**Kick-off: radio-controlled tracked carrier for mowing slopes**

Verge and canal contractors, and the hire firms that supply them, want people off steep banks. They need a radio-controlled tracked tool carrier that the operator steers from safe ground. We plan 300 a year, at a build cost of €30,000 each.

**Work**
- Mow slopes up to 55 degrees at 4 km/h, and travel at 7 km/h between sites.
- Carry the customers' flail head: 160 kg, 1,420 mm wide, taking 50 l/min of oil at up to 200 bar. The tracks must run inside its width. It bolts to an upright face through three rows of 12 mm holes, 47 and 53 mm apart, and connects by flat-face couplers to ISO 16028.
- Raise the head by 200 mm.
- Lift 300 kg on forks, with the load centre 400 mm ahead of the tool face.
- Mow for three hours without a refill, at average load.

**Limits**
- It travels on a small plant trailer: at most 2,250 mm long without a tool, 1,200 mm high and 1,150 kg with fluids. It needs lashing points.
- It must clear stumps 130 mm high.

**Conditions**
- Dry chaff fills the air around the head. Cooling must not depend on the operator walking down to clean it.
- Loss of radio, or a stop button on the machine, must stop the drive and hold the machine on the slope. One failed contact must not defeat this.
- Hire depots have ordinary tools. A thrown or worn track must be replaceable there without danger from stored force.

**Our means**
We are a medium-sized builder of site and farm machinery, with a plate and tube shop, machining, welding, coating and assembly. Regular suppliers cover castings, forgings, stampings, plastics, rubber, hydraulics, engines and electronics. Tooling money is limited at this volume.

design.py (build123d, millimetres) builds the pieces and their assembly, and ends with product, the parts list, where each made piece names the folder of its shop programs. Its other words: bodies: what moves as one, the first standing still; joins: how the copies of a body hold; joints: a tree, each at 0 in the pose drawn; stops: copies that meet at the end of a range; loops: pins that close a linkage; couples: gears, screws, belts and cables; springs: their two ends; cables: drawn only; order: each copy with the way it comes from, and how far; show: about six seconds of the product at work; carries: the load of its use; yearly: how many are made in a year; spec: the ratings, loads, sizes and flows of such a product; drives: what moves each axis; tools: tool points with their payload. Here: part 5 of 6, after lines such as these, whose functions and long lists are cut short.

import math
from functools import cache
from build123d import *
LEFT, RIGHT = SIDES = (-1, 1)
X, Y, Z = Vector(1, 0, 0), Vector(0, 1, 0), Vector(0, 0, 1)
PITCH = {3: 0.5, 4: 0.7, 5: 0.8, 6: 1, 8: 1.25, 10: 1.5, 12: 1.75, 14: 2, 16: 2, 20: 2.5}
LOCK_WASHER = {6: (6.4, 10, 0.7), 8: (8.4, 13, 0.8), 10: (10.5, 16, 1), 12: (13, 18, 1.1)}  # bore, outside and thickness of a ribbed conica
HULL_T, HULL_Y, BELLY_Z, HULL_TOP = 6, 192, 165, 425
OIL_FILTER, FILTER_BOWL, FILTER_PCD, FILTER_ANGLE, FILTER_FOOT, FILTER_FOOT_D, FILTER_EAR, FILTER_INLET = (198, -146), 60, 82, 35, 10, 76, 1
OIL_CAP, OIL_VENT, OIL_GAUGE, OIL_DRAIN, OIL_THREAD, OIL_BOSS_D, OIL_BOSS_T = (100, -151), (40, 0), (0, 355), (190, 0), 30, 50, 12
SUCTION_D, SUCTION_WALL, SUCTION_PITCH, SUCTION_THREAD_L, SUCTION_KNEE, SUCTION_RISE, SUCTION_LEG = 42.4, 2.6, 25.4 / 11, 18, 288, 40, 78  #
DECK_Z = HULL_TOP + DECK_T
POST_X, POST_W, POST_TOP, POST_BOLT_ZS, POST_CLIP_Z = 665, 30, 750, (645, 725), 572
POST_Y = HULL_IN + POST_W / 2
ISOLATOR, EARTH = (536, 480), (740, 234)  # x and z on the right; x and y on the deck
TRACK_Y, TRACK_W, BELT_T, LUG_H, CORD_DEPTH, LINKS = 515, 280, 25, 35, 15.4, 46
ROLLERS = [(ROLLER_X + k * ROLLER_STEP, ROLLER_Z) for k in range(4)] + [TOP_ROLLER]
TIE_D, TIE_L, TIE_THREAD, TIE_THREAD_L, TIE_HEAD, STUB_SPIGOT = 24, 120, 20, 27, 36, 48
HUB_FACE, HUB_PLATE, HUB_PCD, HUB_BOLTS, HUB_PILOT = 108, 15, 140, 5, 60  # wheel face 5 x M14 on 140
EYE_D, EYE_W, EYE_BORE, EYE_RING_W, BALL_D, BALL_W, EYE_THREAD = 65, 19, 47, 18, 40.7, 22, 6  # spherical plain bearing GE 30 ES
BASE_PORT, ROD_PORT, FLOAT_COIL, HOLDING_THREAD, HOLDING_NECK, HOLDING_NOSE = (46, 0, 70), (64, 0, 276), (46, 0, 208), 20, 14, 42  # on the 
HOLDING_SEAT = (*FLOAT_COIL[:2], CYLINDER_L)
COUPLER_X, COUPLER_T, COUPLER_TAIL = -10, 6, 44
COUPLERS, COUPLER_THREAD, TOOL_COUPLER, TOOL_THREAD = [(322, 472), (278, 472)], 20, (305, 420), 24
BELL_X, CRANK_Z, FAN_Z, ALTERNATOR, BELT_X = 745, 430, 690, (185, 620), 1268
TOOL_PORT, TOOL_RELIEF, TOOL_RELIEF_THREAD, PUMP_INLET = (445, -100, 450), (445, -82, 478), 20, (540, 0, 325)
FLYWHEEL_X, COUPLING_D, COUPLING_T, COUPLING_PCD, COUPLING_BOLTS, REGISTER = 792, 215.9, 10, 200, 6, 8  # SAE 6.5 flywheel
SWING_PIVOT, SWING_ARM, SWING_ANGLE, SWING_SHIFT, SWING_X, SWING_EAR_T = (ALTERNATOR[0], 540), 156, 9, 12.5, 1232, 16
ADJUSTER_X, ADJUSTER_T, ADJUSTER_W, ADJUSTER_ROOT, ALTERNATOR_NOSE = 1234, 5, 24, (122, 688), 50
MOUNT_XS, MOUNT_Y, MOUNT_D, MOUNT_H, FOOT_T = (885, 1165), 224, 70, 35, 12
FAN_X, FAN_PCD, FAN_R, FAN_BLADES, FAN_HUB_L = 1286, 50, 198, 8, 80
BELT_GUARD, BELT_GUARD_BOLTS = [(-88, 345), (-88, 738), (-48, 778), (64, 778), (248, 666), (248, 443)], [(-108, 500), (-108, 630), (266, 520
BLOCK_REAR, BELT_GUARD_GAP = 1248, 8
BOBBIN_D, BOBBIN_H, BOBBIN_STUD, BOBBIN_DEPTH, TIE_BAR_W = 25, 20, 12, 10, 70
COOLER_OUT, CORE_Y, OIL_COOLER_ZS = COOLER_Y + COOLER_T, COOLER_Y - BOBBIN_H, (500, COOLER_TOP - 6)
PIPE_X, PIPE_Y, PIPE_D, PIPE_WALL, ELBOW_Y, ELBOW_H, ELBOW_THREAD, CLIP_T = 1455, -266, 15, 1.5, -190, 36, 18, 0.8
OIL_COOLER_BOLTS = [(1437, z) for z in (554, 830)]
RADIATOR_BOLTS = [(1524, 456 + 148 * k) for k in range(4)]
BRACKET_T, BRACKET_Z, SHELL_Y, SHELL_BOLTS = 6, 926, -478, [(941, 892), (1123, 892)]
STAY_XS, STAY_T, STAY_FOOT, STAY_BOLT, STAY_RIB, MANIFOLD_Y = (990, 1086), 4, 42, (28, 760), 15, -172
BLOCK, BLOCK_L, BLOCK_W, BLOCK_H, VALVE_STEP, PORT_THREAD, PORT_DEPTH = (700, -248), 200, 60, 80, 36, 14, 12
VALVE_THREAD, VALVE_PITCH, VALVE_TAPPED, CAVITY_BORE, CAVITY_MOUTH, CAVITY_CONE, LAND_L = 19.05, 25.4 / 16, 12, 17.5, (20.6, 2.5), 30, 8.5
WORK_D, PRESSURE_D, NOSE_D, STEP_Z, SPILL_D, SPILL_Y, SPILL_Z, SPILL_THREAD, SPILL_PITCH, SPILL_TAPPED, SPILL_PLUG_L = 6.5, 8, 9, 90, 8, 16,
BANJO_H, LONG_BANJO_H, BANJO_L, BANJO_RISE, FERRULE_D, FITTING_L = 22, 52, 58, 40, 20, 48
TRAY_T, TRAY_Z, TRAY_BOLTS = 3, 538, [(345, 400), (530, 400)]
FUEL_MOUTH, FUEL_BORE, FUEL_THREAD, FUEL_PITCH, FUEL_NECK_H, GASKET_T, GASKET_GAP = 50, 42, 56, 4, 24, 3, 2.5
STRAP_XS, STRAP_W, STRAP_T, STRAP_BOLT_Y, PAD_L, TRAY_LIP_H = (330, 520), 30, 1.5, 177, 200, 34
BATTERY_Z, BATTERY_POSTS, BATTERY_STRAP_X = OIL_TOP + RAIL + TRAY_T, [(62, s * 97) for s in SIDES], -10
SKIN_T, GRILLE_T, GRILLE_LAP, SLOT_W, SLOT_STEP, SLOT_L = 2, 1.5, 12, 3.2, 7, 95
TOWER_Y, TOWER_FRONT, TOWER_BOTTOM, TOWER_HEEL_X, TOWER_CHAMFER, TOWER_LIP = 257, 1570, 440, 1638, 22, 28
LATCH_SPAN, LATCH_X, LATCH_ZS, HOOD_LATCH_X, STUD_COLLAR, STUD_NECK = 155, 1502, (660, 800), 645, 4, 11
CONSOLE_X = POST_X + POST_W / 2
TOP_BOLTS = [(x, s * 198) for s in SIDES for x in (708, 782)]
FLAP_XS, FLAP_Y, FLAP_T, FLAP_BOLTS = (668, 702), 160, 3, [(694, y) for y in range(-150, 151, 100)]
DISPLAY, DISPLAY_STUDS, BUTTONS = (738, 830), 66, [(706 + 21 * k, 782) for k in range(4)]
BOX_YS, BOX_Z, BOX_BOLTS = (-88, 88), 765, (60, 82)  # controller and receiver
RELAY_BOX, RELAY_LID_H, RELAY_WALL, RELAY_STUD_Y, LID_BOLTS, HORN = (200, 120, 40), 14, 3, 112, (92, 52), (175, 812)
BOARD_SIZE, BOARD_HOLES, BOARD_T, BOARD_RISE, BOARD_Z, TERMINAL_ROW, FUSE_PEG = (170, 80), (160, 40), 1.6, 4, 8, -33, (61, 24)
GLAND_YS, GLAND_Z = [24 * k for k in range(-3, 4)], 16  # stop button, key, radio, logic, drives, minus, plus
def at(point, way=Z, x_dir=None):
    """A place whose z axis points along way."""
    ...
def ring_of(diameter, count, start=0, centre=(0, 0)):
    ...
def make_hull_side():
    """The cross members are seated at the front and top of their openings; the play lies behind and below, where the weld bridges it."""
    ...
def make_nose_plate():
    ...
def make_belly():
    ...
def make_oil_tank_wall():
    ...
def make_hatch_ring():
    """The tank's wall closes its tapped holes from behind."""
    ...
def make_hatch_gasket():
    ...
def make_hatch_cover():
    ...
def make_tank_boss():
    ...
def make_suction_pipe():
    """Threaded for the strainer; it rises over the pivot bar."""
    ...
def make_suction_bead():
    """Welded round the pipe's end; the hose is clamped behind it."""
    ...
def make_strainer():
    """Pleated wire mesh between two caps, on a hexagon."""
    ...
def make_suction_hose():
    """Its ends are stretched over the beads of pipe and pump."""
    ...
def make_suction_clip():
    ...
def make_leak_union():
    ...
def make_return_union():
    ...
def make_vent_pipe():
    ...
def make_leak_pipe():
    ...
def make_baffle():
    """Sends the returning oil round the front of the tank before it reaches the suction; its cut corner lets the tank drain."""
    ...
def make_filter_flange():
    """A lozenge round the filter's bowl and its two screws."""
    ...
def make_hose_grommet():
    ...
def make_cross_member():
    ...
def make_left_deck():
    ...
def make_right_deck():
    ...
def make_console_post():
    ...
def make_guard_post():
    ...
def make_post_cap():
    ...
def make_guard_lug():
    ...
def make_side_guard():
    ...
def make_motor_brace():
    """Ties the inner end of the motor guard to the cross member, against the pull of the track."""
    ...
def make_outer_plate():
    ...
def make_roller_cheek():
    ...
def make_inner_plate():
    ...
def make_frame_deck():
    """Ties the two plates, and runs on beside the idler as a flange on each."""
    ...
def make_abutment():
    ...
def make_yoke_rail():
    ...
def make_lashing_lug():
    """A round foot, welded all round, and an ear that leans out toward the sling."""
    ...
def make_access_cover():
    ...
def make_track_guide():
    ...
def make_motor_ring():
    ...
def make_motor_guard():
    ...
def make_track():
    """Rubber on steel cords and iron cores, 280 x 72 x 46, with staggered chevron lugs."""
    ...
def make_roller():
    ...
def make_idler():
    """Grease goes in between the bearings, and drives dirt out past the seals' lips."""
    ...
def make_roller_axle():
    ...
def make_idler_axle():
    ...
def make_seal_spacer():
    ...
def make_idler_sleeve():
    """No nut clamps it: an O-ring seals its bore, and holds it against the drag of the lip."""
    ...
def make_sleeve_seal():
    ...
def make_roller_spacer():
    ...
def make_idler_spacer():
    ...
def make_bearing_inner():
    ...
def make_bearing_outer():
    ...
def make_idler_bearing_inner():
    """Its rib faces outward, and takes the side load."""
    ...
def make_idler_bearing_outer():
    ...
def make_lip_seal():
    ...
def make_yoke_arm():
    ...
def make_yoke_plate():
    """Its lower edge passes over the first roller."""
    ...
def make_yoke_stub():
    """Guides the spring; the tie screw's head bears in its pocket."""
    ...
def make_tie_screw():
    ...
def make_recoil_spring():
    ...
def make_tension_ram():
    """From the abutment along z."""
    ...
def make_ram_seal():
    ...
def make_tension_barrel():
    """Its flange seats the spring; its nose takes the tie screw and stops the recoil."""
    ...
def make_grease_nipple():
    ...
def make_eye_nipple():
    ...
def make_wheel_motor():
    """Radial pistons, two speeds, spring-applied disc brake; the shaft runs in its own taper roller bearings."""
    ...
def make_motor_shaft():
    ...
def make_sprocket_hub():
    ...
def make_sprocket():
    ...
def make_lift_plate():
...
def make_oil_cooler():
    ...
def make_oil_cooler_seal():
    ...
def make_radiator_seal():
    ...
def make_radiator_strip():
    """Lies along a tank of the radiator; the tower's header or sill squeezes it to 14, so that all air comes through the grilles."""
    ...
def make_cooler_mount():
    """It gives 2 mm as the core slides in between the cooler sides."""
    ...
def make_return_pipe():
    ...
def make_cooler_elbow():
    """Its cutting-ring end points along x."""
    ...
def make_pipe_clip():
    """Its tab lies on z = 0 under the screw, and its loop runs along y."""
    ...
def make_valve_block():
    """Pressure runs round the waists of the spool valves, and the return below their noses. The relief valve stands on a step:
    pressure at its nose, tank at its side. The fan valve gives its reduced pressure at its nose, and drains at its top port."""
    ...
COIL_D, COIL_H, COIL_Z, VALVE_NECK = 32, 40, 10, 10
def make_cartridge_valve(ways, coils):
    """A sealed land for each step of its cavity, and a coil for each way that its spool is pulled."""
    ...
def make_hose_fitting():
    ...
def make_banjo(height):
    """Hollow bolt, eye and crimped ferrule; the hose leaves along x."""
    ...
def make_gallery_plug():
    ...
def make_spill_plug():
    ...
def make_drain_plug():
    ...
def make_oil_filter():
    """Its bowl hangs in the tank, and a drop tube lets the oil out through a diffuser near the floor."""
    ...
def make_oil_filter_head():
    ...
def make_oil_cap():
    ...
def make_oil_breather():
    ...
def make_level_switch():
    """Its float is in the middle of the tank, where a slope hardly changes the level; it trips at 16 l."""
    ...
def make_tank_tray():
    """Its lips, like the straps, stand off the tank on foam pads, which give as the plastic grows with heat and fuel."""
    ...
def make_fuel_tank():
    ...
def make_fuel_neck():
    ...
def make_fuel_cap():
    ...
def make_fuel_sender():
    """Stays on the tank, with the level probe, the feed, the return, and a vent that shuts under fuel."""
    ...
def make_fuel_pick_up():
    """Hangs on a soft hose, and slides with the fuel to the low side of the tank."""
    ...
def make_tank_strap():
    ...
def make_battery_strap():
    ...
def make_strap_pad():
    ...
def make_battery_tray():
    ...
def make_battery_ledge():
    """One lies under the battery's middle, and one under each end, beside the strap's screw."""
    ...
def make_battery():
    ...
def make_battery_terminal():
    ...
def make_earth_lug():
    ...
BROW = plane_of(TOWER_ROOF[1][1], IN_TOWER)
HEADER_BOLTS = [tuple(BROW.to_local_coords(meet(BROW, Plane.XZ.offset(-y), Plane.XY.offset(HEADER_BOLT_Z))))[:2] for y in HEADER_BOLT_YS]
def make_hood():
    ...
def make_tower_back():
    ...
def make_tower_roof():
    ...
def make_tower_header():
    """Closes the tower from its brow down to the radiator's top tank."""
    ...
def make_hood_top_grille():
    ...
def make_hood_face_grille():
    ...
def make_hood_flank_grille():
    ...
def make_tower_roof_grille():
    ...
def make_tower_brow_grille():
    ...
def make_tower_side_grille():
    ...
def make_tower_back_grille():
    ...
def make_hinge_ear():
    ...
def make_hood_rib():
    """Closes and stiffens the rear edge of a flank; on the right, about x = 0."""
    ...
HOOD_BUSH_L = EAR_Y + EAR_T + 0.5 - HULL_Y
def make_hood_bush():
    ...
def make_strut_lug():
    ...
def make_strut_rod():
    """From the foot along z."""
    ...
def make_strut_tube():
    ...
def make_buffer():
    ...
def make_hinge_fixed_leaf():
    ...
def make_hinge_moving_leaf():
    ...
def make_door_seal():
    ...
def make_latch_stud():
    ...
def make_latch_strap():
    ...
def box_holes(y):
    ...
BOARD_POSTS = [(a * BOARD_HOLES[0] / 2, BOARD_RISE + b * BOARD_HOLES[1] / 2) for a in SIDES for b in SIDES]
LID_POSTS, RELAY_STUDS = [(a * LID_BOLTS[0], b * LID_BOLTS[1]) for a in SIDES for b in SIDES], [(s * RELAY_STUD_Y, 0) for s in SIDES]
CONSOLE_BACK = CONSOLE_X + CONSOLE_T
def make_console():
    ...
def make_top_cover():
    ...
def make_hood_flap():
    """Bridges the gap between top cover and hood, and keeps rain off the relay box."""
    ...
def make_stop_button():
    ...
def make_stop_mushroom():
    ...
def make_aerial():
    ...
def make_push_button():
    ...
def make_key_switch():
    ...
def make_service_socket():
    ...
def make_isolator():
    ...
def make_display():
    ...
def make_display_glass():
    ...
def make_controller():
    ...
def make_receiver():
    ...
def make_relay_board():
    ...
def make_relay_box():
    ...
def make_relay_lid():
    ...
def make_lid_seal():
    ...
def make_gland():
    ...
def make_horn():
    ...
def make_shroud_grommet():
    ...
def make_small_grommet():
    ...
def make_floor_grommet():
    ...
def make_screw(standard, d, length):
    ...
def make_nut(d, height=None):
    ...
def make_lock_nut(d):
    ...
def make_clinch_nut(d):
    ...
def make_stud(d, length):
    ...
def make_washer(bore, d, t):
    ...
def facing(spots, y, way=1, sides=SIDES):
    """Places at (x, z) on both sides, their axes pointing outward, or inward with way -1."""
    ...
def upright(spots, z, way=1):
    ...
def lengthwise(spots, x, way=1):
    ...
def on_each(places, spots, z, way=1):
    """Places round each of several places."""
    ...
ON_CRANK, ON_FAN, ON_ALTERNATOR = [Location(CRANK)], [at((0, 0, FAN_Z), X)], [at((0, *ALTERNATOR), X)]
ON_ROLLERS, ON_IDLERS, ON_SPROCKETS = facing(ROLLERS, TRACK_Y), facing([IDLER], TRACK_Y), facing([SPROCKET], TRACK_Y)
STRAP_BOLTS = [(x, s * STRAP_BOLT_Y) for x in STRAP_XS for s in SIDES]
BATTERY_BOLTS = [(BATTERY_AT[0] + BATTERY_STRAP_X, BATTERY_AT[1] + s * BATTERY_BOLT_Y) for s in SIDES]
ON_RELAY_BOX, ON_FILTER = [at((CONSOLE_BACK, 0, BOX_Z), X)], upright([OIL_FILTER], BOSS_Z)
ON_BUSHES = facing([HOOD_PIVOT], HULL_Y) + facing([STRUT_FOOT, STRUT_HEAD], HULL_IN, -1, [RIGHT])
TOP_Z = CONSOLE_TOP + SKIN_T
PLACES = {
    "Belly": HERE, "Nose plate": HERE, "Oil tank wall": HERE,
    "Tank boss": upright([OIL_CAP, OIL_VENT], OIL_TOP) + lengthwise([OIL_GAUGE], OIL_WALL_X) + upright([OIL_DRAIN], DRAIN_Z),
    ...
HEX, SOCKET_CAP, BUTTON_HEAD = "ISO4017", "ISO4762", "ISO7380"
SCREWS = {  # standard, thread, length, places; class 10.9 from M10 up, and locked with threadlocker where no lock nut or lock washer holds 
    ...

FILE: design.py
    "Clip screw": (HEX, 8, 16, on_each(PLACES["Cable clip"], [(0, 0)], CLIP_T)),
    "Header screw": (BUTTON_HEAD, 6, 16, on_each([Location(BROW)], HEADER_BOLTS, SKIN_T)),
    "Tray screw": (HEX, 6, 10, facing(TRAY_BOLTS, HULL_Y + TRAY_T)),
    "Strap screw": (SOCKET_CAP, 6, 10, upright(STRAP_BOLTS, TRAY_Z + STRAP_T) + upright(BATTERY_BOLTS, BATTERY_Z + STRAP_T)),
    "Earth screw": (HEX, 8, 12, upright([EARTH], DECK_Z + 3)),
    "Hood screw": (HEX, 8, 25, on_each(ON_BUSHES[:3], [(0, 0)], HOOD_BUSH_L + 1.6)),
    "Strut screw": (HEX, 8, 16, on_each(ON_BUSHES[3:], [(0, 0)], HOOD_BUSH_L + 1.6)),
    "Stile hinge screw": (BUTTON_HEAD, 6, 16, facing(hinge_bolts(-1), TOWER_Y + 6, 1, [LEFT])),
    "Tower hinge screw": (BUTTON_HEAD, 6, 16, facing(hinge_bolts(1), TOWER_Y + 6, 1, [LEFT])),
    "Console screw": (SOCKET_CAP, 8, 20, lengthwise([(s * POST_Y, z) for s in SIDES for z in POST_BOLT_ZS], CONSOLE_BACK)),
    "Flap screw": (BUTTON_HEAD, 6, 16, upright(FLAP_BOLTS, TOP_Z + FLAP_T)),
    "Top screw": (BUTTON_HEAD, 6, 10, upright(TOP_BOLTS, TOP_Z)),
    "Box screw": (SOCKET_CAP, 5, 10, lengthwise([h for y in BOX_YS for h in box_holes(y)], CONSOLE_X - 5, -1)),
    "Board screw": (BUTTON_HEAD, 3, 6, on_each(ON_RELAY_BOX, BOARD_POSTS, BOARD_Z + BOARD_T)),
    "Lid screw": (SOCKET_CAP, 4, 20, on_each(ON_RELAY_BOX, LID_POSTS, RELAY_BOX[2] + RELAY_LID_H)),
}
SEATS = {name: screw[3] for name, screw in SCREWS.items()}
PLACES |= SEATS

# These clamp less than their own diameter, and stretch too little to stay tight: each has a lock washer under its head
SHORT_SCREWS = ("Access screw", "Guide screw", "Adjuster screw", "Mount screw", "Shield screw", "Bracket screw", "Stay screw", "Cleaner screw", "Shell screw", "Cap screw", "Shroud screw",
                "Belt guard screw", "Guard screw", "Hatch screw", "Clip screw", "Tray screw", "Strap screw", "Earth screw", "Strut screw", "Console screw", "Top screw")
WASHER_OF = {}
for screw in SHORT_SCREWS:
    size = SCREWS[screw][1]
    washer = f"M{size} lock washer"
    PLACES[screw] = on_each(SEATS[screw], [(0, 0)], LOCK_WASHER[size][2])
    for k, seat in enumerate(SEATS[screw], 1):
        PLACES.setdefault(washer, []).append(seat)
        WASHER_OF[f"{screw}-{k}"] = f"{washer}-{len(PLACES[washer])}"


def placed(name, piece):
    return [place * piece for place in PLACES[name]]


def screws(name):
    return placed(name, make_screw(*SCREWS[name][:3]))


if __name__ == "__main__":
    assembly = Compound(children=[
        *placed("Belly", make_belly()),  # Belly
        *placed("Nose plate", make_nose_plate()),  # Nose plate
        *placed("Oil tank wall", make_oil_tank_wall()),  # Oil tank wall
        *placed("Tank boss", make_tank_boss()),  # Tank boss
        *placed("Suction pipe", make_suction_pipe()),  # Suction pipe
        *placed("Suction bead", make_suction_bead()),  # Suction bead
        *placed("Vent pipe", make_vent_pipe()),  # Vent pipe
        *placed("Leak pipe", make_leak_pipe()),  # Leak pipe
        *placed("Leak union", make_leak_union()),  # Leak union
        *placed("Strainer", make_strainer()),  # Strainer
        *placed("Suction hose", make_suction_hose()),  # Suction hose
        *placed("Suction clip", make_suction_clip()),  # Suction clip
        *placed("Hatch ring", make_hatch_ring()),  # Hatch ring
        *placed("Hatch gasket", make_hatch_gasket()),  # Hatch gasket
        *placed("Hatch cover", make_hatch_cover()),  # Hatch cover
        *placed("Baffle", make_baffle()),  # Baffle
        *placed("Filter flange", make_filter_flange()),  # Filter flange
        *placed("Hull side", make_hull_side()),  # Hull side
        *placed("Hose grommet", make_hose_grommet()),  # Hose grommet
        *placed("Cross member", make_cross_member()),  # Cross member
        *placed("Left deck", make_left_deck()),  # Left deck
        *placed("Right deck", make_right_deck()),  # Right deck
        *placed("Console post", make_console_post()),  # Console post
        *placed("Guard post", make_guard_post()),  # Guard post
        *placed("Post cap", make_post_cap()),  # Post cap
        *placed("Guard lug", make_guard_lug()),  # Guard lug
        *placed("Side guard", make_side_guard()),  # Side guard
        *placed("Cooler side", make_cooler_side()),  # Cooler side
        *placed("Cooler floor", make_cooler_floor()),  # Cooler floor
        *placed("Cooler tie", make_cooler_tie()),  # Cooler tie
        *placed("Pivot bar", make_pivot_bar()),  # Pivot bar
        *placed("Inner lug", make_inner_lug()),  # Inner lug
        *placed("Outer lug", make_outer_lug()),  # Outer lug
        *placed("Inner plate", make_inner_plate()),  # Inner plate
        *placed("Outer plate", make_outer_plate()),  # Outer plate
        *placed("Roller cheek", make_roller_cheek()),  # Roller cheek
        *placed("Frame deck", make_frame_deck()),  # Frame deck
        *placed("Abutment", make_abutment()),  # Abutment
        *placed("Yoke rail", make_yoke_rail()),  # Yoke rail
        *placed("Motor ring", make_motor_ring()),  # Motor ring
        *placed("Motor guard", make_motor_guard()),  # Motor guard
        *placed("Motor brace", make_motor_brace()),  # Motor brace
        *placed("Lashing lug", make_lashing_lug()),  # Lashing lug
        *placed("Access cover", make_access_cover()),  # Access cover
        *placed("Track guide", make_track_guide()),  # Track guide
        *placed("Track", make_track()),  # Track
        *placed("Roller", make_roller()),  # Roller
        *placed("Roller axle", make_roller_axle()),  # Roller axle
        *placed("Idler", make_idler()),  # Idler
        *placed("Idler axle", make_idler_axle()),  # Idler axle
        *placed("Roller spacer", make_roller_spacer()),  # Roller spacer
        *placed("Idler spacer", make_idler_spacer()),  # Idler spacer
        *placed("Bearing inner", make_bearing_inner()),  # Bearing inner
        *placed("Bearing outer", make_bearing_outer()),  # Bearing outer
        *placed("Idler bearing inner", make_idler_bearing_inner()),  # Idler bearing inner
        *placed("Idler bearing outer", make_idler_bearing_outer()),  # Idler bearing outer
        *placed("Lip seal", make_lip_seal()),  # Lip seal
        *placed("Seal spacer", make_seal_spacer()),  # Seal spacer
        *placed("Idler sleeve", make_idler_sleeve()),  # Idler sleeve
        *placed("Sleeve seal", make_sleeve_seal()),  # Sleeve seal
        *placed("Axle washer", make_washer(21, 37, 3)),  # Axle washer
        *placed("Axle nut", make_lock_nut(20)),  # Axle nut
        *placed("Yoke arm", make_yoke_arm()),  # Yoke arm

        *placed("Yoke plate", make_yoke_plate()),  # Yoke plate
        *placed("Yoke stub", make_yoke_stub()),  # Yoke stub
        *placed("Recoil spring", make_recoil_spring()),  # Recoil spring
        *placed("Tension ram", make_tension_ram()),  # Tension ram
        *placed("Ram seal", make_ram_seal()),  # Ram seal
        *placed("Tension barrel", make_tension_barrel()),  # Tension barrel
        *placed("Tie screw", make_tie_screw()),  # Tie screw
        *placed("Grease nipple", make_grease_nipple()),  # Grease nipple
        *placed("Wheel motor", make_wheel_motor()),  # Wheel motor
        *placed("Motor shaft", make_motor_shaft()),  # Motor shaft
        *placed("Sprocket hub", make_sprocket_hub()),  # Sprocket hub
        *placed("Sprocket", make_sprocket()),  # Sprocket
        *placed("Lift plate", make_lift_plate()),  # Lift plate
        *placed("Lift rib", make_lift_rib()),  # Lift rib
        *placed("Lift arm", make_lift_arm()),  # Lift arm
        *placed("Pivot bush", make_pivot_bush()),  # Pivot bush
        *placed("Pivot pin", make_pivot_pin()),  # Pivot pin
        *placed("Rod pin", make_rod_pin()),  # Rod pin
        *placed("Base pin", make_base_pin()),  # Base pin
        *placed("Rod sleeve", make_rod_sleeve()),  # Rod sleeve
        *placed("Pin washer", make_washer(21, 37, 3)),  # Pin washer
        *placed("Pin nut", make_lock_nut(20)),  # Pin nut
        *placed("Cylinder barrel", make_cylinder_barrel()),  # Cylinder barrel
        *placed("Cylinder rod", make_cylinder_rod()),  # Cylinder rod
        *placed("Counterbalance valve", make_counterbalance_valve()),  # Counterbalance valve
        *placed("Eye bearing inner", make_eye_bearing_inner()),  # Eye bearing inner
        *placed("Eye bearing outer", make_eye_bearing_outer()),  # Eye bearing outer
        *placed("Eye nipple", make_eye_nipple()),  # Eye nipple
        *placed("Chain link", make_chain_link()),  # Chain link
        *placed("Relief spring", make_relief_spring()),  # Relief spring
        *placed("Coupler plate", make_coupler_plate()),  # Coupler plate
        *placed("Coupler", make_coupler()),  # Coupler
        *placed("Tool coupler", make_tool_coupler()),  # Tool coupler
        *placed("Coupler nut", make_nut(20, 10)),  # Coupler nut
        *placed("Tool coupler nut", make_nut(24, 10)),  # Tool coupler nut
        *placed("Hose end", make_hose_end()),  # Hose end
        *placed("Tool hose end", make_tool_hose_end()),  # Tool hose end
        *placed("Engine", make_engine()),  # Engine
        *placed("Injection pump", make_injection_pump()),  # Injection pump
        *placed("Fan belt", make_fan_belt()),  # Fan belt
        *placed("Silencer", make_silencer()),  # Silencer
        *placed("Heat shield", make_heat_shield()),  # Heat shield
        *placed("Oil filler cap", make_oil_filler_cap()),  # Oil filler cap
        *placed("Filter can", make_filter_can()),  # Filter can
        *placed("Starter", make_starter()),  # Starter
        *placed("Cable clip", make_pipe_clip()),  # Cable clip
        *placed("Alternator", make_alternator()),  # Alternator
        *placed("Alternator pulley", make_alternator_pulley()),  # Alternator pulley
        *placed("Belt adjuster", make_belt_adjuster()),  # Belt adjuster
        *placed("Adjuster washer", make_washer(8.4, 16, 1.6)),  # Adjuster washer
        *placed("Fan pulley", make_fan_pulley()),  # Fan pulley
        *placed("Crankshaft", make_crankshaft()),  # Crankshaft
        *placed("Coupling", make_coupling()),  # Coupling
        *placed("Pump shaft", make_pump_shaft()),  # Pump shaft
        *placed("Fan", make_fan()),  # Fan
        *placed("Pump plate", make_pump_plate()),  # Pump plate
        *placed("Travel pump", make_travel_pump()),  # Travel pump
        *placed("Tool pump", make_tool_pump()),  # Tool pump
        *placed("Gear pump", make_gear_pump()),  # Gear pump
        *placed("Tool relief valve", make_tool_relief_valve()),  # Tool relief valve
        *placed("Engine mount", make_engine_mount()),  # Engine mount
        *placed("Air cleaner", make_air_cleaner()),  # Air cleaner
        *placed("Intake hose", make_intake_hose()),  # Intake hose
        *placed("Cleaner bracket", make_cleaner_bracket()),  # Cleaner bracket
        *placed("Cleaner stay", make_cleaner_stay()),  # Cleaner stay
        *placed("Rain cap", make_rain_cap()),  # Rain cap
        *placed("Cap lug", make_cap_lug()),  # Cap lug
        *placed("Cleaner guard", make_cleaner_guard()),  # Cleaner guard
        *placed("Hose clip", make_hose_clip()),  # Hose clip
        *placed("Lifting eye", make_lifting_eye()),  # Lifting eye
        *placed("Radiator", make_radiator()),  # Radiator
        *placed("Oil cooler", make_oil_cooler()),  # Oil cooler
        *placed("Cooler mount", make_cooler_mount()),  # Cooler mount
        *placed("Oil cooler seal", make_oil_cooler_seal()),  # Oil cooler seal
        *placed("Radiator seal", make_radiator_seal()),  # Radiator seal
        *placed("Radiator strip", make_radiator_strip()),  # Radiator strip
        *placed("Cooler elbow", make_cooler_elbow()),  # Cooler elbow
        *placed("Return pipe", make_return_pipe()),  # Return pipe
        *placed("Return union", make_return_union()),  # Return union
        *placed("Pipe clip", make_pipe_clip()),  # Pipe clip
        *placed("Fan shroud", make_fan_shroud()),  # Fan shroud
        *placed("Shroud grommet", make_shroud_grommet()),  # Shroud grommet
        *placed("Hinge stile", make_hinge_stile()),  # Hinge stile
        *placed("Latch stile", make_latch_stile()),  # Latch stile
        *placed("Fan guard", make_fan_guard()),  # Fan guard
        *placed("Fan screen", make_fan_screen()),  # Fan screen
        *placed("Belt guard", make_belt_guard()),  # Belt guard
        *placed("Belt guard face", make_belt_guard_face()),  # Belt guard face
        *placed("Valve block", make_valve_block()),  # Valve block
        *placed("Lift valve", make_cartridge_valve(4, 2)),  # Lift valve
        *placed("Auxiliary valve", make_cartridge_valve(4, 2)),  # Auxiliary valve
        *placed("Fan valve", make_cartridge_valve(3, 1)),  # Fan valve
        *placed("Unloading valve", make_cartridge_valve(2, 1)),  # Unloading valve
        *placed("Banjo", make_banjo(BANJO_H)),  # Banjo
        *placed("Long banjo", make_banjo(LONG_BANJO_H)),  # Long banjo
        *placed("Hose fitting", make_hose_fitting()),  # Hose fitting
        *placed("Gallery plug", make_gallery_plug()),  # Gallery plug
        *placed("Spill plug", make_spill_plug()),  # Spill plug
        *placed("Oil filter", make_oil_filter()),  # Oil filter
        *placed("Oil filter head", make_oil_filter_head()),  # Oil filter head
        *placed("Return hose end", make_tool_hose_end()),  # Return hose end
        *placed("Oil cap", make_oil_cap()),  # Oil cap
        *placed("Oil breather", make_oil_breather()),  # Oil breather
        *placed("Level switch", make_level_switch()),  # Level switch
        *placed("Drain plug", make_drain_plug()),  # Drain plug
        *placed("Tank tray", make_tank_tray()),  # Tank tray
        *placed("Fuel tank", make_fuel_tank()),  # Fuel tank
        *placed("Fuel neck", make_fuel_neck()),  # Fuel neck
        *placed("Fuel gasket", make_washer(FUEL_BORE, FUEL_THREAD - 0.5, GASKET_T)),  # Fuel gasket
        *placed("Fuel cap", make_fuel_cap()),  # Fuel cap
        *placed("Fuel sender", make_fuel_sender()),  # Fuel sender
        *placed("Fuel pick-up", make_fuel_pick_up()),  # Fuel pick-up
        *placed("Tank strap", make_tank_strap()),  # Tank strap
        *placed("Battery", make_battery()),  # Battery
        *placed("Battery strap", make_battery_strap()),  # Battery strap
        *placed("Battery tray", make_battery_tray()),  # Battery tray
        *placed("Battery ledge", make_battery_ledge()),  # Battery ledge
        *placed("Strap pad", make_strap_pad()),  # Strap pad
        *placed("Tank pad", make_strap_pad()),  # Tank pad
        *placed("Minus terminal", make_battery_terminal()),  # Minus terminal
        *placed("Fused terminal", make_battery_terminal()),  # Fused terminal
        *placed("Isolator", make_isolator()),  # Isolator
        *placed("Earth lug", make_earth_lug()),  # Earth lug
        *placed("Hood", make_hood()),  # Hood
        *placed("Tower back", make_tower_back()),  # Tower back
        *placed("Tower roof", make_tower_roof()),  # Tower roof
        *placed("Tower header", make_tower_header()),  # Tower header
        *placed("Header nut", make_lock_nut(6)),  # Header nut
        *placed("Hood top grille", make_hood_top_grille()),  # Hood top grille
        *placed("Hood face grille", make_hood_face_grille()),  # Hood face grille
        *placed("Hood flank grille", make_hood_flank_grille()),  # Hood flank grille
        *placed("Tower roof grille", make_tower_roof_grille()),  # Tower roof grille
        *placed("Tower brow grille", make_tower_brow_grille()),  # Tower brow grille
        *placed("Tower side grille", make_tower_side_grille()),  # Tower side grille
        *placed("Tower back grille", make_tower_back_grille()),  # Tower back grille
        *placed("Hinge ear", make_hinge_ear()),  # Hinge ear
        *placed("Hood rib", make_hood_rib()),  # Hood rib
        *placed("Hood bush", make_hood_bush()),  # Hood bush
        *placed("Hood washer", make_washer(8.4, 16, 1.6)),  # Hood washer
        *placed("Hood nut", make_lock_nut(8)),  # Hood nut
        *placed("Strut lug", make_strut_lug()),  # Strut lug
        *placed("Strut rod", make_strut_rod()),  # Strut rod
        *placed("Strut tube", make_strut_tube()),  # Strut tube
        *placed("Buffer", make_buffer()),  # Buffer
        *placed("Hinge fixed leaf", make_hinge_fixed_leaf()),  # Hinge fixed leaf
        *placed("Hinge moving leaf", make_hinge_moving_leaf()),  # Hinge moving leaf
        *placed("Hinge nut", make_lock_nut(6)),  # Hinge nut
        *placed("Door seal", make_door_seal()),  # Door seal
        *placed("Latch stud", make_latch_stud()),  # Latch stud
        *placed("Stud nut", make_nut(8)),  # Stud nut
        *placed("Latch strap", make_latch_strap()),  # Latch strap
        *placed("Console", make_console()),  # Console
        *placed("Top cover", make_top_cover()),  # Top cover
        *placed("Hood flap", make_hood_flap()),  # Hood flap
        *placed("Flap nut", make_lock_nut(6)),  # Flap nut
        *placed("Clinch nut", make_clinch_nut(6)),  # Clinch nut
        *placed("Small clinch nut", make_clinch_nut(5)),  # Small clinch nut
        *placed("Stop button", make_stop_button()),  # Stop button
        *placed("Stop mushroom", make_stop_mushroom()),  # Stop mushroom
        *placed("Stop nut", make_nut(22, 6)),  # Stop nut
        *placed("Aerial", make_aerial()),  # Aerial
        *placed("Push button", make_push_button()),  # Push button
        *placed("Key switch", make_key_switch()),  # Key switch
        *placed("Service socket", make_service_socket()),  # Service socket
        *placed("Button nut", make_nut(10, 5)),  # Button nut
        *placed("Panel nut", make_nut(20, 10)),  # Panel nut
        *placed("Display", make_display()),  # Display
        *placed("Display glass", make_display_glass()),  # Display glass
        *placed("Display nut", make_nut(4)),  # Display nut
        *placed("Controller", make_controller()),  # Controller
        *placed("Receiver", make_receiver()),  # Receiver
        *placed("Relay box", make_relay_box()),  # Relay box
        *placed("Box stud", make_stud(5, 16)),  # Box stud
        *placed("Box nut", make_lock_nut(5)),  # Box nut
        *placed("Relay board", make_relay_board()),  # Relay board
        *placed("Relay lid", make_relay_lid()),  # Relay lid
        *placed("Lid seal", make_lid_seal()),  # Lid seal
        *placed("Gland", make_gland()),  # Gland
        *placed("Horn", make_horn()),  # Horn
        *placed("Small grommet", make_small_grommet()),  # Small grommet
        *placed("Floor grommet", make_floor_grommet()),  # Floor grommet
        *screws("Motor screw"),  # Motor screw
        *screws("Sprocket screw"),  # Sprocket screw
        *screws("Wheel bolt"),  # Wheel bolt
        *screws("Access screw"),  # Access screw
        *screws("Guide screw"),  # Guide screw
        *screws("Ram screw"),  # Ram screw
        *screws("Pivot screw"),  # Pivot screw
        *screws("Coupling screw"),  # Coupling screw
        *screws("Bell screw"),  # Bell screw
        *screws("Pump screw"),  # Pump screw
        *screws("Fan screw"),  # Fan screw
        *screws("Alternator pivot screw"),  # Alternator pivot screw
        *screws("Adjuster screw"),  # Adjuster screw
        *screws("Mount screw"),  # Mount screw
        *screws("Foot screw"),  # Foot screw
        *screws("Silencer screw"),  # Silencer screw
        *screws("Shield screw"),  # Shield screw
        *screws("Bracket screw"),  # Bracket screw
        *screws("Stay screw"),  # Stay screw
        *screws("Cleaner screw"),  # Cleaner screw
        *screws("Shell screw"),  # Shell screw
        *screws("Cap screw"),  # Cap screw
        *screws("Shroud screw"),  # Shroud screw
        *screws("Belt guard screw"),  # Belt guard screw
        *screws("Oil cooler screw"),  # Oil cooler screw
        *screws("Radiator screw"),  # Radiator screw
        *screws("Guard screw"),  # Guard screw
        *screws("Block screw"),  # Block screw
        *screws("Filter screw"),  # Filter screw
        *screws("Hatch screw"),  # Hatch screw
        *screws("Clip screw"),  # Clip screw
        *screws("Header screw"),  # Header screw
        *screws("Tray screw"),  # Tray screw
        *screws("Strap screw"),  # Strap screw
        *screws("Earth screw"),  # Earth screw
        *screws("Hood screw"),  # Hood screw
        *screws("Strut screw"),  # Strut screw
        *screws("Stile hinge screw"),  # Stile hinge screw
        *screws("Tower hinge screw"),  # Tower hinge screw
        *screws("Console screw"),  # Console screw
        *screws("Top screw"),  # Top screw
        *screws("Flap screw"),  # Flap screw
        *screws("Box screw"),  # Box screw
        *screws("Board screw"),  # Board screw
        *screws("Lid screw"),  # Lid screw
        *placed("M6 lock washer", make_washer(*LOCK_WASHER[6])),  # M6 lock washer
        *placed("M8 lock washer", make_washer(*LOCK_WASHER[8])),  # M8 lock washer
        *placed("M10 lock washer", make_washer(*LOCK_WASHER[10])),  # M10 lock washer
        *placed("M12 lock washer", make_washer(*LOCK_WASHER[12])),  # M12 lock washer
    ])


# ---------------------------------------------------------------- the product

def c(name, *numbers):
    """Names of a piece's copies: those numbered, or all."""
    return [f"{name}-{k}" for k in numbers or range(1, len(PLACES[name]) + 1)]


def every(*names):
    return [copy for name in names for copy in c(name)]


def half(side, *names):
    """The copies on one side, 0 for the left."""
    return [copy for name in names for copy in c(name)[side * len(c(name)) // 2:(side + 1) * len(c(name)) // 2]]


def xyz(v):
    return [round(u, 4) for u in Vector(v)]


def axis_of(copy):
    name, _, number = copy.rpartition("-")
    return PLACES[name][int(number) - 1].z_axis.direction


def put(copies, way=None, travel=100):
    return {"put": copies} | ({"from": xyz(way), "travel": travel} if way else {})


def driven(copies, travel=None, way=1):
    """Steps that put copies in along their own axes, each lock washer before its screw."""
    steps = {}
    for copy in (part for copy in copies for part in (WASHER_OF.get(copy), copy) if part):
        name = copy.rpartition("-")[0]
        reach = 5 if name.endswith("lock washer") else travel or (SCREWS[name][2] + 3 if name in SCREWS else 30)
        steps.setdefault((name, *xyz(axis_of(copy) * way)), put([], axis_of(copy) * way, reach))["put"].append(copy)
    return list(steps.values())


def group(name, steps, way=None, travel=100):
    return [{"group": name, "steps": steps}, put(["@" + name], way, travel)]


def joined(how, a, bs):
    return [[a, b, how] for b in bs]


def thread(place, d, z0, z1, pitch=None, male=False):
    return {"male": male, "d": d, "pitch": pitch or PITCH[d], "from": xyz((place * Pos(0, 0, z0)).position), "to": xyz((place * Pos(0, 0, z1)).position)}


def tapped(places, d, depth):
    return {"threads": [thread(p, d, 0, -depth) for p in places]}


def neck(d, length, pitch=None):
    return {"threads": [thread(Location(), d, 0, -length, pitch, True)]}


def made(material, finish, *names):
    return {name: {"folder": name.lower().replace(" ", "_"), "material": material, "finish": finish} for name in names}


def bought(what, finish, material, grams, **more):
    return {"bought": what, "finish": finish, "material": material, "grams": grams, **more}


BLACK, YELLOW, MESH, ZINC, PLASTIC = "#2b2d30 paint", "#f5c400 paint", "#343436 paint", "zinc steel", "black plastic"
S355, S235, DC01 = "structural steel S355", "mild steel S235", "steel DC01"
ENGINE = "diesel engine 3 cylinders 1.6 l 27.5 kW 3000 rpm, with 12 V starter, glow plugs and their relays, 55 A alternator, stop solenoid, throttle actuator, oil pressure and coolant senders"
PUMPS = "hydraulic pump stack: tandem closed-circuit piston pump 2 x 10 cc, piston pump 19 cc with pressure limiter set to 21 MPa, gear pump 5 cc, common inlet, brake and speed valves, 12 V controls"
MOTOR = "hydraulic wheel motor, radial piston 398/225 cc, two-speed, with spring-applied brake"
CYLINDER = "hydraulic cylinder 50/30 x 100, double-acting, with bearing eyes, valve block, pilot line and 12 V 14 W float valve with 0.6 mm orifice"
EYE_BEARING = "spherical plain bearing GE 30 ES-2RS, 30 x 47 x 22"
STOP, IDLER_BEARING = "emergency stop button 22 mm, 2 NC contacts, 10 A", "cylindrical roller bearing NJ205, 25 x 52 x 15"
HINGE, STRUT = "block hinge 68 x 48 with stop", "gas spring 8/18 with damper, stroke 140, 300 N"
DISPLAY_UNIT, FILTER, LID = "CAN display 12 V 2 W", "tank-top return filter 100 l/min, with bypass and long diffuser", "lid with seal, for enclosure 200 x 120"
GRILLE_NAMES = [name for name in PLACES if name.endswith("grille")]

PIECES = (
    made(S355, BLACK, "Belly", "Nose plate", "Hull side", "Cross member", "Left deck", "Right deck", "Guard lug", "Cooler side", "Pivot bar", "Inner lug", "Outer lug", "Inner plate", "Outer plate",
         "Roller cheek", "Frame deck", "Abutment", "Motor ring", "Motor brace", "Lashing lug", "Track guide", "Yoke arm", "Yoke plate", "Yoke stub", "Lift plate", "Lift rib", "Lift arm", "Coupler plate", "Pump plate", "Cleaner bracket")
    | made(S235, BLACK, "Oil tank wall", "Tank boss", "Suction pipe", "Suction bead", "Vent pipe", "Leak pipe", "Baffle", "Filter flange", "Hatch ring", "Hatch cover", "Cleaner stay", "Console post", "Guard post", "Side guard", "Yoke rail", "Battery ledge",
           "Motor guard", "Access cover", "Cooler floor", "Cooler tie", "Return pipe", "Cap lug", "Tank tray", "Battery tray", "Console")
    | made(DC01, BLACK, "Heat shield", "Rain cap", "Cleaner guard", "Fan shroud", "Fan guard", "Fan screen", "Belt guard", "Belt guard face", "Tank strap", "Battery strap", "Tower header")
    | made(DC01, YELLOW, "Hood", "Hood rib", "Tower back", "Tower roof", "Top cover") | made(S235, YELLOW, "Hinge ear", "Strut lug", "Hinge stile", "Latch stile")
    | made(DC01, MESH, *GRILLE_NAMES)
    | made("ductile iron", BLACK, "Roller", "Idler", "Sprocket hub") | made("steel C45", BLACK, "Sprocket")
    | made("alloy steel 42CrMo4", ZINC, "Roller axle", "Idler axle", "Pivot pin", "Rod pin", "Base pin")
    | made("steel C45", ZINC, "Tension ram", "Tension barrel", "Roller spacer", "Idler spacer", "Rod sleeve") | made("steel C45", "chrome", "Seal spacer", "Idler sleeve")
    | made("phosphor bronze", "phosphor bronze", "Pivot bush", "Hood bush")
    | made("spring steel", "#8b8d90 paint", "Recoil spring", "Relief spring")
    | made("aluminium 6061-T6", BLACK, "Valve block") | made("HDPE", PLASTIC, "Fuel tank") | made("FR4", "green", "Relay board") | made("rubber NBR", "black rubber", "Hatch gasket", "Hood flap")
    | {name: {"bought": f"{standard} M{d}x{length}", "finish": "blackened steel" if name == "Wheel bolt" else ZINC} for name, (standard, d, length, _) in SCREWS.items()}
    | {f"M{d} lock washer": bought(f"ribbed conical lock washer for M{d}, {bore} x {outside} x {t}, zinc flake", ZINC, "spring steel", grams)
       for (d, (bore, outside, t)), grams in zip(LOCK_WASHER.items(), (0.25, 0.5, 0.9, 1.1))}
    | {name: {"bought": what} for name, what in {
        "Bearing inner": "BEARING 6205", "Bearing outer": "BEARING 6205", "Axle washer": "ISO7089 M20", "Pin washer": "ISO7089 M20", "Hood washer": "ISO7089 M8", "Adjuster washer": "ISO7089 M8",
        "Axle nut": "ISO7040 M20", "Pin nut": "ISO7040 M20", "Hood nut": "ISO7040 M8", "Hinge nut": "ISO7040 M6", "Coupler nut": "ISO4035 M20x1.5", "Panel nut": "ISO4035 M20x1.5",
        "Button nut": "ISO4035 M10x0.75", "Stud nut": "ISO4032 M8", "Display nut": "ISO4032 M4", "Clinch nut": "CLINCH M6", "Small clinch nut": "CLINCH M5",
        "Box stud": "STUD M5x16", "Box nut": "ISO7040 M5", "Gland": "GLAND M12", "Ram seal": "ORING 35x2.5", "Sleeve seal": "ORING 25x1.5", "Header nut": "ISO7040 M6", "Flap nut": "ISO7040 M6"}.items()}
    | {name: bought(f"{what}, cartridge SAE-08, 12 V 18 W", BLACK, "steel C45", grams, **neck(VALVE_THREAD, VALVE_NECK, VALVE_PITCH)) for name, what, grams in (
        ("Lift valve", "proportional 4/3 solenoid valve, A and B open to return, two coils", 560), ("Auxiliary valve", "4/3 solenoid valve, closed centre, two coils", 560),
        ("Fan valve", "3/2 pressure-reducing solenoid valve, 1 regulated, 2 supply, 3 tank", 330), ("Unloading valve", "solenoid relief valve, 180 bar, open when off, 1 pressure, 2 tank", 330))}
    | {
        "Track": bought(f"rubber track {TRACK_W} x 72 x {LINKS}, deep lugs, steel cords and iron cores", "#303134 rubber", "rubber NR", 75000),
        "Wheel motor": bought(MOTOR, BLACK, "cast iron", 27000),
        "Motor shaft": bought(MOTOR, BLACK, "steel C45", 7500, **tapped(upright(ring_of(HUB_PCD, HUB_BOLTS, 180), HUB_FACE), 14, 25)),
        "Lip seal": bought("radial shaft seal with dust lip 32 x 52 x 7 NBR", "black rubber", "rubber NBR", 20),
        "Idler bearing inner": bought(IDLER_BEARING, "steel", "bearing steel 100Cr6", 40), "Idler bearing outer": bought(IDLER_BEARING, "steel", "bearing steel 100Cr6", 100),
        "Tie screw": bought("shoulder screw 24 x 120, M20, class 12.9", "blackened steel", "alloy steel 42CrMo4", 610, **neck(TIE_THREAD, TIE_THREAD_L)),
        "Grease nipple": bought("grease valve M10 x 1", ZINC, "steel C45", 12, **neck(10, 8, 1)),
        "Post cap": bought("ribbed tube plug 25", "light grey plastic", "TPE", 6),
        "Cylinder barrel": bought(CYLINDER, BLACK, S355, 4700, threads=[thread(at(ROD_PORT, X), PORT_THREAD, 0, -PORT_DEPTH, 1.5), thread(Pos(HOLDING_SEAT), HOLDING_THREAD, 0, -HOLDING_NECK, 1.5),
                                                                        thread(EYE_NIPPLES[0], EYE_THREAD, 0, -8)]),
        "Cylinder rod": bought(CYLINDER, "chrome", "steel C45", 1800, **tapped(EYE_NIPPLES[1:], EYE_THREAD, 8)),
        "Counterbalance valve": bought("counterbalance valve cartridge M20 x 1.5, 20 l/min, set to 210 bar, pilot ratio 3:1, with free-flow check", ZINC, "steel C45", 170, **neck(HOLDING_THREAD, HOLDING_NECK, 1.5)),
        "Eye bearing inner": bought(EYE_BEARING, "steel", "bearing steel 100Cr6", 80), "Eye bearing outer": bought(EYE_BEARING, "steel", "bearing steel 100Cr6", 75),
        "Eye nipple": bought("grease nipple DIN 71412 M6", ZINC, "steel C45", 3, **neck(EYE_THREAD, 5)),
        "Chain link": bought("repair link for 6 mm chain", ZINC, S235, 30),
        "Coupler": bought("flat-face hydraulic coupler ISO 16028, bulkhead M20 x 1.5", ZINC, "steel C45", 440,
                          threads=[thread(Location(), COUPLER_THREAD, 0, -24, 1.5, True), thread(Location(), PORT_THREAD, -26, -COUPLER_TAIL, 1.5, True)]),
        "Tool coupler": bought("flat-face hydraulic coupler ISO 16028, 350 bar, bulkhead M24 x 1.5", ZINC, "steel C45", 600, **neck(TOOL_THREAD, COUPLER_TAIL, 1.5)),
        "Tool coupler nut": bought("bulkhead nut M24 x 1.5", ZINC, "steel C45", 35, threads=[thread(Location(), TOOL_THREAD, 0, 10, 1.5)]),
        "Hose end": bought("crimped hose end M14 x 1.5, 45 degrees", ZINC, "steel C45", 110, threads=[thread(Location(), PORT_THREAD, 0, 14, 1.5)]),
        "Tool hose end": bought("crimped hose end M24 x 1.5, 45 degrees", ZINC, "steel C45", 220, threads=[thread(Location(), TOOL_THREAD, 0, 14, 1.5)]),
        "Return hose end": bought("crimped return hose end M24 x 1.5, 45 degrees", ZINC, "steel C45", 220, threads=[thread(Location(), TOOL_THREAD, 0, 14, 1.5)]),
        "Engine": bought(ENGINE, "#1f2022 paint", "cast iron", 118000, threads=tapped(SEATS["Bracket screw"] + PLACES["Lifting eye"], 12, 34)["threads"]
                         + tapped(on_each(ON_CRANK, BELL_HOLES, BELL_X, -1), 10, 24)["threads"] + tapped(lengthwise(BELT_GUARD_BOLTS, BLOCK_REAR), 6, 12)["threads"]
                         + tapped(facing(STAY_BOLTS, -MANIFOLD_Y, 1, [LEFT]), 8, 20)["threads"] + tapped(lengthwise([SWING_PIVOT], SWING_X, -1), 10, BLOCK_REAR - SWING_X)["threads"]
                         + tapped(lengthwise([ADJUSTER_ROOT], ADJUSTER_X, -1), 8, BLOCK_REAR - ADJUSTER_X)["threads"]),
        "Crankshaft": bought(ENGINE, "blackened steel", "steel C45", 28000, **tapped(upright(ring_of(COUPLING_PCD, COUPLING_BOLTS), FLYWHEEL_X, -1), 8, 20)),
        "Injection pump": bought(ENGINE, "#77776f paint", "aluminium A380", 7000), "Starter": bought(ENGINE, BLACK, S235, 4000),
        "Alternator": bought(ENGINE, "aluminium", "aluminium A380", 3000, **tapped(upright([(0, SWING_CLAMP[1] - ALTERNATOR[1])], ADJUSTER_X, -1), 8, BLOCK_REAR - ADJUSTER_X)),
        "Alternator pulley": bought(ENGINE, ZINC, S235, 700), "Belt adjuster": bought(ENGINE, BLACK, S235, 75),
        "Fan pulley": bought(ENGINE, "blackened steel", S235, 1500, **tapped(upright(ring_of(FAN_PCD, 4), FAN_X), 8, 20)),
        "Oil filler cap": bought(ENGINE, "orange plastic", "PA6", 30), "Filter can": bought(ENGINE, "#3c3e44 paint", DC01, 400),
        "Fan belt": bought("endless V-belt AVX10 x 1075, ISO 2790", "black rubber", "rubber CR", 90),
        "Fan": bought("reversible fan 400 mm, 8 blades, hydraulic pitch hub", PLASTIC, "PA6-GF30", 3800),
        "Coupling": bought("flange coupling SAE 6.5 with splined hub", PLASTIC, "PA6-GF30", 1900),
        "Travel pump": bought(PUMPS, BLACK, "cast iron", 22000), "Tool pump": bought(PUMPS, BLACK, "cast iron", 14000, threads=[thread(at(TOOL_RELIEF), TOOL_RELIEF_THREAD, 0, -16, 1.5)]),
        "Tool relief valve": bought("relief valve cartridge M20 x 1.5, 60 l/min, set to 240 bar", ZINC, "steel C45", 160, **neck(TOOL_RELIEF_THREAD, 14, 1.5)),
        "Gear pump": bought(PUMPS, "aluminium", "aluminium 6061-T6", 2400), "Pump shaft": bought(PUMPS, "steel", "steel C45", 650),
        "Engine mount": bought("captive rubber-metal mount 70 x 35, stops at 2 mm, M10 both ends", "black rubber", "rubber NR", 330, **tapped([at((0, 0, 0), -Z), Pos(0, 0, MOUNT_H)], 10, 15)),
        "Silencer": bought("exhaust silencer 140 x 360", BLACK, DC01, 5500, threads=[thread(p, 6, -SKIN_T, -16) for p in SEATS["Shield screw"]]
                           + [thread(p, 8, -MANIFOLD_FLANGE, -MANIFOLD_FLANGE - SILENCER_FLANGE) for p in PLACES["Silencer screw"]]),
        "Air cleaner": bought("dry air cleaner 5 inch", PLASTIC, "PP", 1300, threads=[thread(p, 8, -BRACKET_T, -BRACKET_T - 18) for p in SEATS["Cleaner screw"]]),
        "Intake hose": bought("moulded intake hose 48 bore", "black rubber", "rubber EPDM", 320),
        "Hose clip": bought("worm-drive hose clip 50-70", ZINC, "stainless steel 304", 25),
        "Lifting eye": bought("eye bolt M12, long shank", ZINC, "steel C45", 420, **neck(12, 26)),
        "Radiator": bought("water radiator 452 x 484 with cap", "#1c1c1e paint", "aluminium 3003-H14", 10200, **tapped(facing(RADIATOR_BOLTS, CORE_Y), 8, BOBBIN_STUD + 2)),
        "Oil cooler": bought("bar and plate oil cooler 452 x 416, with two inlets", "#1c1c1e paint", "aluminium 3003-H14", 9000,
                             threads=tapped(facing(OIL_COOLER_BOLTS, CORE_Y), 8, BOBBIN_STUD + 2)["threads"] + [thread(PLACES["Cooler elbow"][0], ELBOW_THREAD, 0, -14, 1.5)]),
        "Cooler mount": bought("rubber bobbin 25 x 20, M8 stud and M8 hole", "black rubber", "rubber NR", 28,
                               threads=[thread(Location(), 8, 0, -BOBBIN_STUD, male=True), thread(Location(), 8, BOBBIN_H, BOBBIN_H - BOBBIN_DEPTH)]),
        "Oil cooler seal": bought("self-adhesive foam strip 16 x 27 x 404", "black rubber", "foam", 20), "Radiator seal": bought("self-adhesive foam strip 16 x 27 x 472", "black rubber", "foam", 24),
        "Cooler elbow": bought("adjustable elbow M18 x 1.5 with cutting ring for 15 mm tube", ZINC, "steel C45", 140, **neck(ELBOW_THREAD, 12, 1.5)),
        "Pipe clip": bought("P-clip for 15 mm tube, M8", ZINC, DC01, 8, flexible=True),
        "Cable clip": bought("P-clip for 15 mm cable, M8", ZINC, DC01, 8, flexible=True),
        "Return union": bought("crimped hose end with nut and cutting ring for 15 mm tube, ISO 8434-1", ZINC, "steel C45", 130),
        "Leak union": bought("crimped hose end with nut and cutting ring for 16 mm tube, ISO 8434-1", ZINC, "steel C45", 170),

        "Suction hose": bought("moulded oil suction hose, 42 bore, reinforced", "black rubber", "rubber NBR", 330),
        "Suction clip": bought("heavy-duty hose clamp 52-55", ZINC, "stainless steel 304", 60),
        "Strainer": bought("suction strainer 1 1/4 inch, 125 um, 100 l/min, with bypass", "stainless steel", "stainless steel 304", 300, threads=[thread(Location(), SUCTION_D, 0, SUCTION_THREAD_L - 2, SUCTION_PITCH)]),
        "Radiator strip": bought("self-adhesive foam strip 26 x 19 x 450", "black rubber", "foam", 24),
        "Spill plug": bought("taper screw plug DIN 906 M10 x 1", ZINC, "steel C45", 4, **neck(SPILL_THREAD, SPILL_PLUG_L, SPILL_PITCH)),
        "Hose fitting": bought("crimped hose end with stud M14 x 1.5", ZINC, "steel C45", 75, **neck(PORT_THREAD, 9, 1.5)),
        "Banjo": bought("crimped banjo hose end with bolt M14 x 1.5", ZINC, "steel C45", 130, **neck(PORT_THREAD, 9, 1.5)),
        "Long banjo": bought("crimped banjo hose end with spacer and long bolt M14 x 1.5", ZINC, "steel C45", 220, **neck(PORT_THREAD, 9, 1.5)),
        "Gallery plug": bought("screw plug M14 x 1.5 with seal", ZINC, "steel C45", 18, **neck(PORT_THREAD, 9, 1.5)),
        "Drain plug": bought("screw plug M30 x 1.5 with seal", ZINC, "steel C45", 90, **neck(OIL_THREAD, OIL_BOSS_T, 1.5)),
        "Oil filter": bought(FILTER, "aluminium", "aluminium A380", 1100, threads=[thread(at((FILTER_INLET[0], 0, FILTER_INLET[1]), X), TOOL_THREAD, 0, 12, 1.5, True)]),
        "Oil filter head": bought(FILTER, "red plastic", "PA6", 60),
        "Oil cap": bought("sealed filler cap M30 with dipstick", PLASTIC, "PA6", 100, **neck(OIL_THREAD, OIL_BOSS_T, 1.5)),
        "Oil breather": bought("breather M30 with 0.35 bar valve", PLASTIC, "PA6", 40, **neck(OIL_THREAD, OIL_BOSS_T - 2, 1.5)),
        "Level switch": bought("oil level switch M30 with 160 mm stem and float, 12 V", "brass", "brass C360", 240, **neck(OIL_THREAD, OIL_BOSS_T, 1.5)),
        "Hose grommet": bought("oval rubber grommet 105 x 112", "black rubber", "rubber EPDM", 20),
        **{name: bought("self-adhesive foam strip 30 x 4.5", "black rubber", "foam", 4) for name in ("Strap pad", "Tank pad")},
        "Minus terminal": bought("battery terminal clamp, minus", PLASTIC, "brass C360", 80),
        "Fused terminal": bought("battery terminal clamp, plus, with cover and fuses of 300 A and 50 A", "red plastic", "brass C360", 130),
        "Earth lug": bought("cable lug 35 mm2, M8", "copper", "copper", 25),
        "Fuel neck": bought("spin-weld tank neck, thread 56 x 4", PLASTIC, "HDPE", 35, threads=[thread(Location(), FUEL_THREAD, 4, FUEL_NECK_H, FUEL_PITCH, True)]),
        "Fuel gasket": bought("flat gasket 42 x 55.5 x 3 NBR", "black rubber", "rubber NBR", 4),
        **{name: bought(what, PLASTIC, "PA6", grams, threads=[thread(Location(), FUEL_THREAD, 6, FUEL_NECK_H + GASKET_GAP, FUEL_PITCH)]) for name, what, grams in (
            ("Fuel cap", "sealed screw fuel cap 56 x 4", 45), ("Fuel sender", "tank head 56 x 4 with level sender, feed, return and roll-over vent", 150))},
        "Fuel pick-up": bought("weighted fuel pick-up with strainer", "stainless steel", "stainless steel 304", 85),
        "Battery": bought("starter battery 12 V 60 Ah, size L2", PLASTIC, "PP", 15000),
        "Isolator": bought("battery isolator switch 12 V 250 A", "red plastic", "PA6", 140, **neck(20, 14, 1.5)),
        "Buffer": bought("rubber buffer 24 x 15, M6", "black rubber", "rubber NR", 14, **neck(6, 8)),
        "Hinge fixed leaf": bought(HINGE, BLACK, "zinc", 70), "Hinge moving leaf": bought(HINGE, BLACK, "zinc", 65),
        "Door seal": bought("self-adhesive foam strip 18 x 4.5", "black rubber", "foam", 6),
        "Latch stud": bought("latch stud M8", ZINC, "steel C45", 12, **neck(8, STUD_NECK)),
        "Latch strap": bought("rubber draw latch, 135 free, stretched to 155", "black rubber", "rubber EPDM", 28),
        "Stop button": bought(STOP, "light grey plastic", "PA6", 45, **neck(22, 12, 1.5)), "Stop mushroom": bought(STOP, "red plastic", "PA6", 12),
        "Stop nut": bought("lock nut M22 x 1.5", PLASTIC, "PA6", 3, threads=[thread(Location(), 22, 0, 6, 1.5)]),
        "Aerial": bought("whip aerial 870 MHz", PLASTIC, "PA6", 25, **neck(10, 12, 0.75)),
        "Push button": bought("sealed push button M10, 12 V 1 A", PLASTIC, "PA6", 8, **neck(10, 12, 0.75)),
        "Key switch": bought("key starter switch 12 V 30 A, off, run and sprung start, terminals 30, 15 and 50", PLASTIC, "zinc", 90, **neck(20, 16, 1.5)),
        "Service socket": bought("capped service socket, 4 pins", PLASTIC, "PA6", 25, **neck(20, 16, 1.5)),
        "Display": bought(DISPLAY_UNIT, PLASTIC, "PC", 130, threads=[thread(Pos(s * DISPLAY_STUDS / 2, 0, 0), 4, 0, -10, male=True) for s in SIDES]),
        "Display glass": bought(DISPLAY_UNIT, "#b9ac8c plastic", "PC", 10),
        "Controller": bought("sealed mobile machine controller 12 V, 24 outputs of 3 A and 40 A in all, CAN", "aluminium", "aluminium A380", 900),
        "Receiver": bought("radio receiver 870 MHz 12 V 5 W, CAN, with two stop contacts", PLASTIC, "PA6-GF30", 750),
        "Relay box": bought("flanged enclosure 200 x 120 x 40, IP67, tapped for seven glands", "light grey plastic", "PC", 260,
                            threads=tapped(upright(BOARD_POSTS, BOARD_Z), 3, 6)["threads"] + tapped(upright(LID_POSTS, RELAY_BOX[2]), 4, 10)["threads"]
                            + [thread(at((y, -RELAY_BOX[1] / 2, GLAND_Z), -Y), 12, 0, -RELAY_WALL - 1, 1.5) for y in GLAND_YS]),
        "Relay lid": bought(LID, "light grey plastic", "PC", 125), "Lid seal": bought(LID, "black rubber", "silicone", 4),
        "Horn": bought("disc horn 12 V 30 W, M6 stud", BLACK, DC01, 190, **neck(6, 8)),
        "Strut rod": bought(STRUT, "chrome", "steel C45", 95), "Strut tube": bought(STRUT, BLACK, S235, 125),
        "Small grommet": bought("rubber grommet 14", "black rubber", "rubber EPDM", 1),
        "Floor grommet": bought("rubber grommet 40", "black rubber", "rubber EPDM", 4),
        "Shroud grommet": bought("rubber grommet 42", "black rubber", "rubber EPDM", 4),
    })

HANDS = ("left", "right")
WHEELS = [f"{hand} roller {k + 1}" for hand in HANDS for k in range(len(ROLLERS))] + [f"{hand} idler" for hand in HANDS]
WHEEL_COPIES = every("Roller", "Idler")
INNER_SPACERS = every("Roller spacer", "Idler spacer")
ends = lambda name, k: c(name, 2 * k + 1, 2 * k + 2)
rings = lambda ring, k: ends(f"Bearing {ring}", k) if k < len(ON_ROLLERS) else ends(f"Idler bearing {ring}", k - len(ON_ROLLERS))

BODIES = {"frame": ["Belly-1"]} | {wheel: [WHEEL_COPIES[k], *rings("outer", k), *ends("Lip seal", k)] for k, wheel in enumerate(WHEELS)}
for k, hand in enumerate(HANDS):
    BODIES[f"{hand} idler"] += c("Grease nipple", 5 + k)
    rod_eye, base_eye = ([f"Eye bearing outer-{n}", f"Eye nipple-{n}"] for n in (2 * k + 1, 2 * k + 2))
    BODIES |= {f"{hand} sprocket": half(k, "Motor shaft", "Sprocket hub", "Sprocket", "Sprocket screw", "Wheel bolt"),
               f"{hand} yoke": half(k, "Yoke arm", "Yoke plate", "Yoke stub", "Idler axle", "Idler spacer", "Idler sleeve", "Sleeve seal") + rings("inner", 10 + k),
               f"{hand} adjuster": half(k, "Tension barrel", "Tie screw") + c("Grease nipple", k + 1),
               f"{hand} barrel": half(k, "Cylinder barrel", "Counterbalance valve") + c("Banjo", 8 + k) + base_eye, f"{hand} rod": half(k, "Cylinder rod") + rod_eye}
COUPLER_PARTS = every("Tool coupler", "Tool coupler nut", "Tool hose end", "Coupler", "Coupler nut", "Hose end")
BODIES |= {"lift": every("Lift plate", "Lift rib", "Lift arm", "Pivot bush", "Rod pin", "Rod sleeve", "Coupler plate") + COUPLER_PARTS + c("Grease nipple", 3, 4)
                   + c("Pin washer", 1, 2) + c("Pin nut", 1, 2) + c("Chain link", 1, 2) + c("Eye bearing inner", 1, 3),
           "crankshaft": every("Crankshaft", "Coupling", "Coupling screw", "Pump shaft"), "fan": every("Fan pulley", "Fan", "Fan screw"), "alternator": c("Alternator pulley"),
           "hood": every("Hood", "Hood rib", "Hinge ear", "Strut lug", *GRILLE_NAMES[:3]) + ["Latch stud-6", "Stud nut-3", "Hood bush-4", "Hood washer-4", "Strut screw-1", WASHER_OF["Strut screw-1"]],
           "strut rod": c("Strut rod"), "strut tube": c("Strut tube"),
           "tower": every("Tower back", "Tower roof", "Tower header", "Header screw", "Header nut", "Hinge moving leaf", "Tower hinge screw", "Hinge nut", *GRILLE_NAMES[3:]) + c("Latch stud", 3, 4) + c("Stud nut", 1, 2)}
LATCHES = ("lower tower latch", "upper tower latch", "hood latch")
BODIES |= {latch: [strap] for latch, strap in zip(LATCHES, c("Latch strap"))}


def joint(name, kind, on, point, axis, **more):
    return {"name": name, "type": kind, "on": on, "moves": name, "at": xyz(point), "axis": xyz(axis), **more}
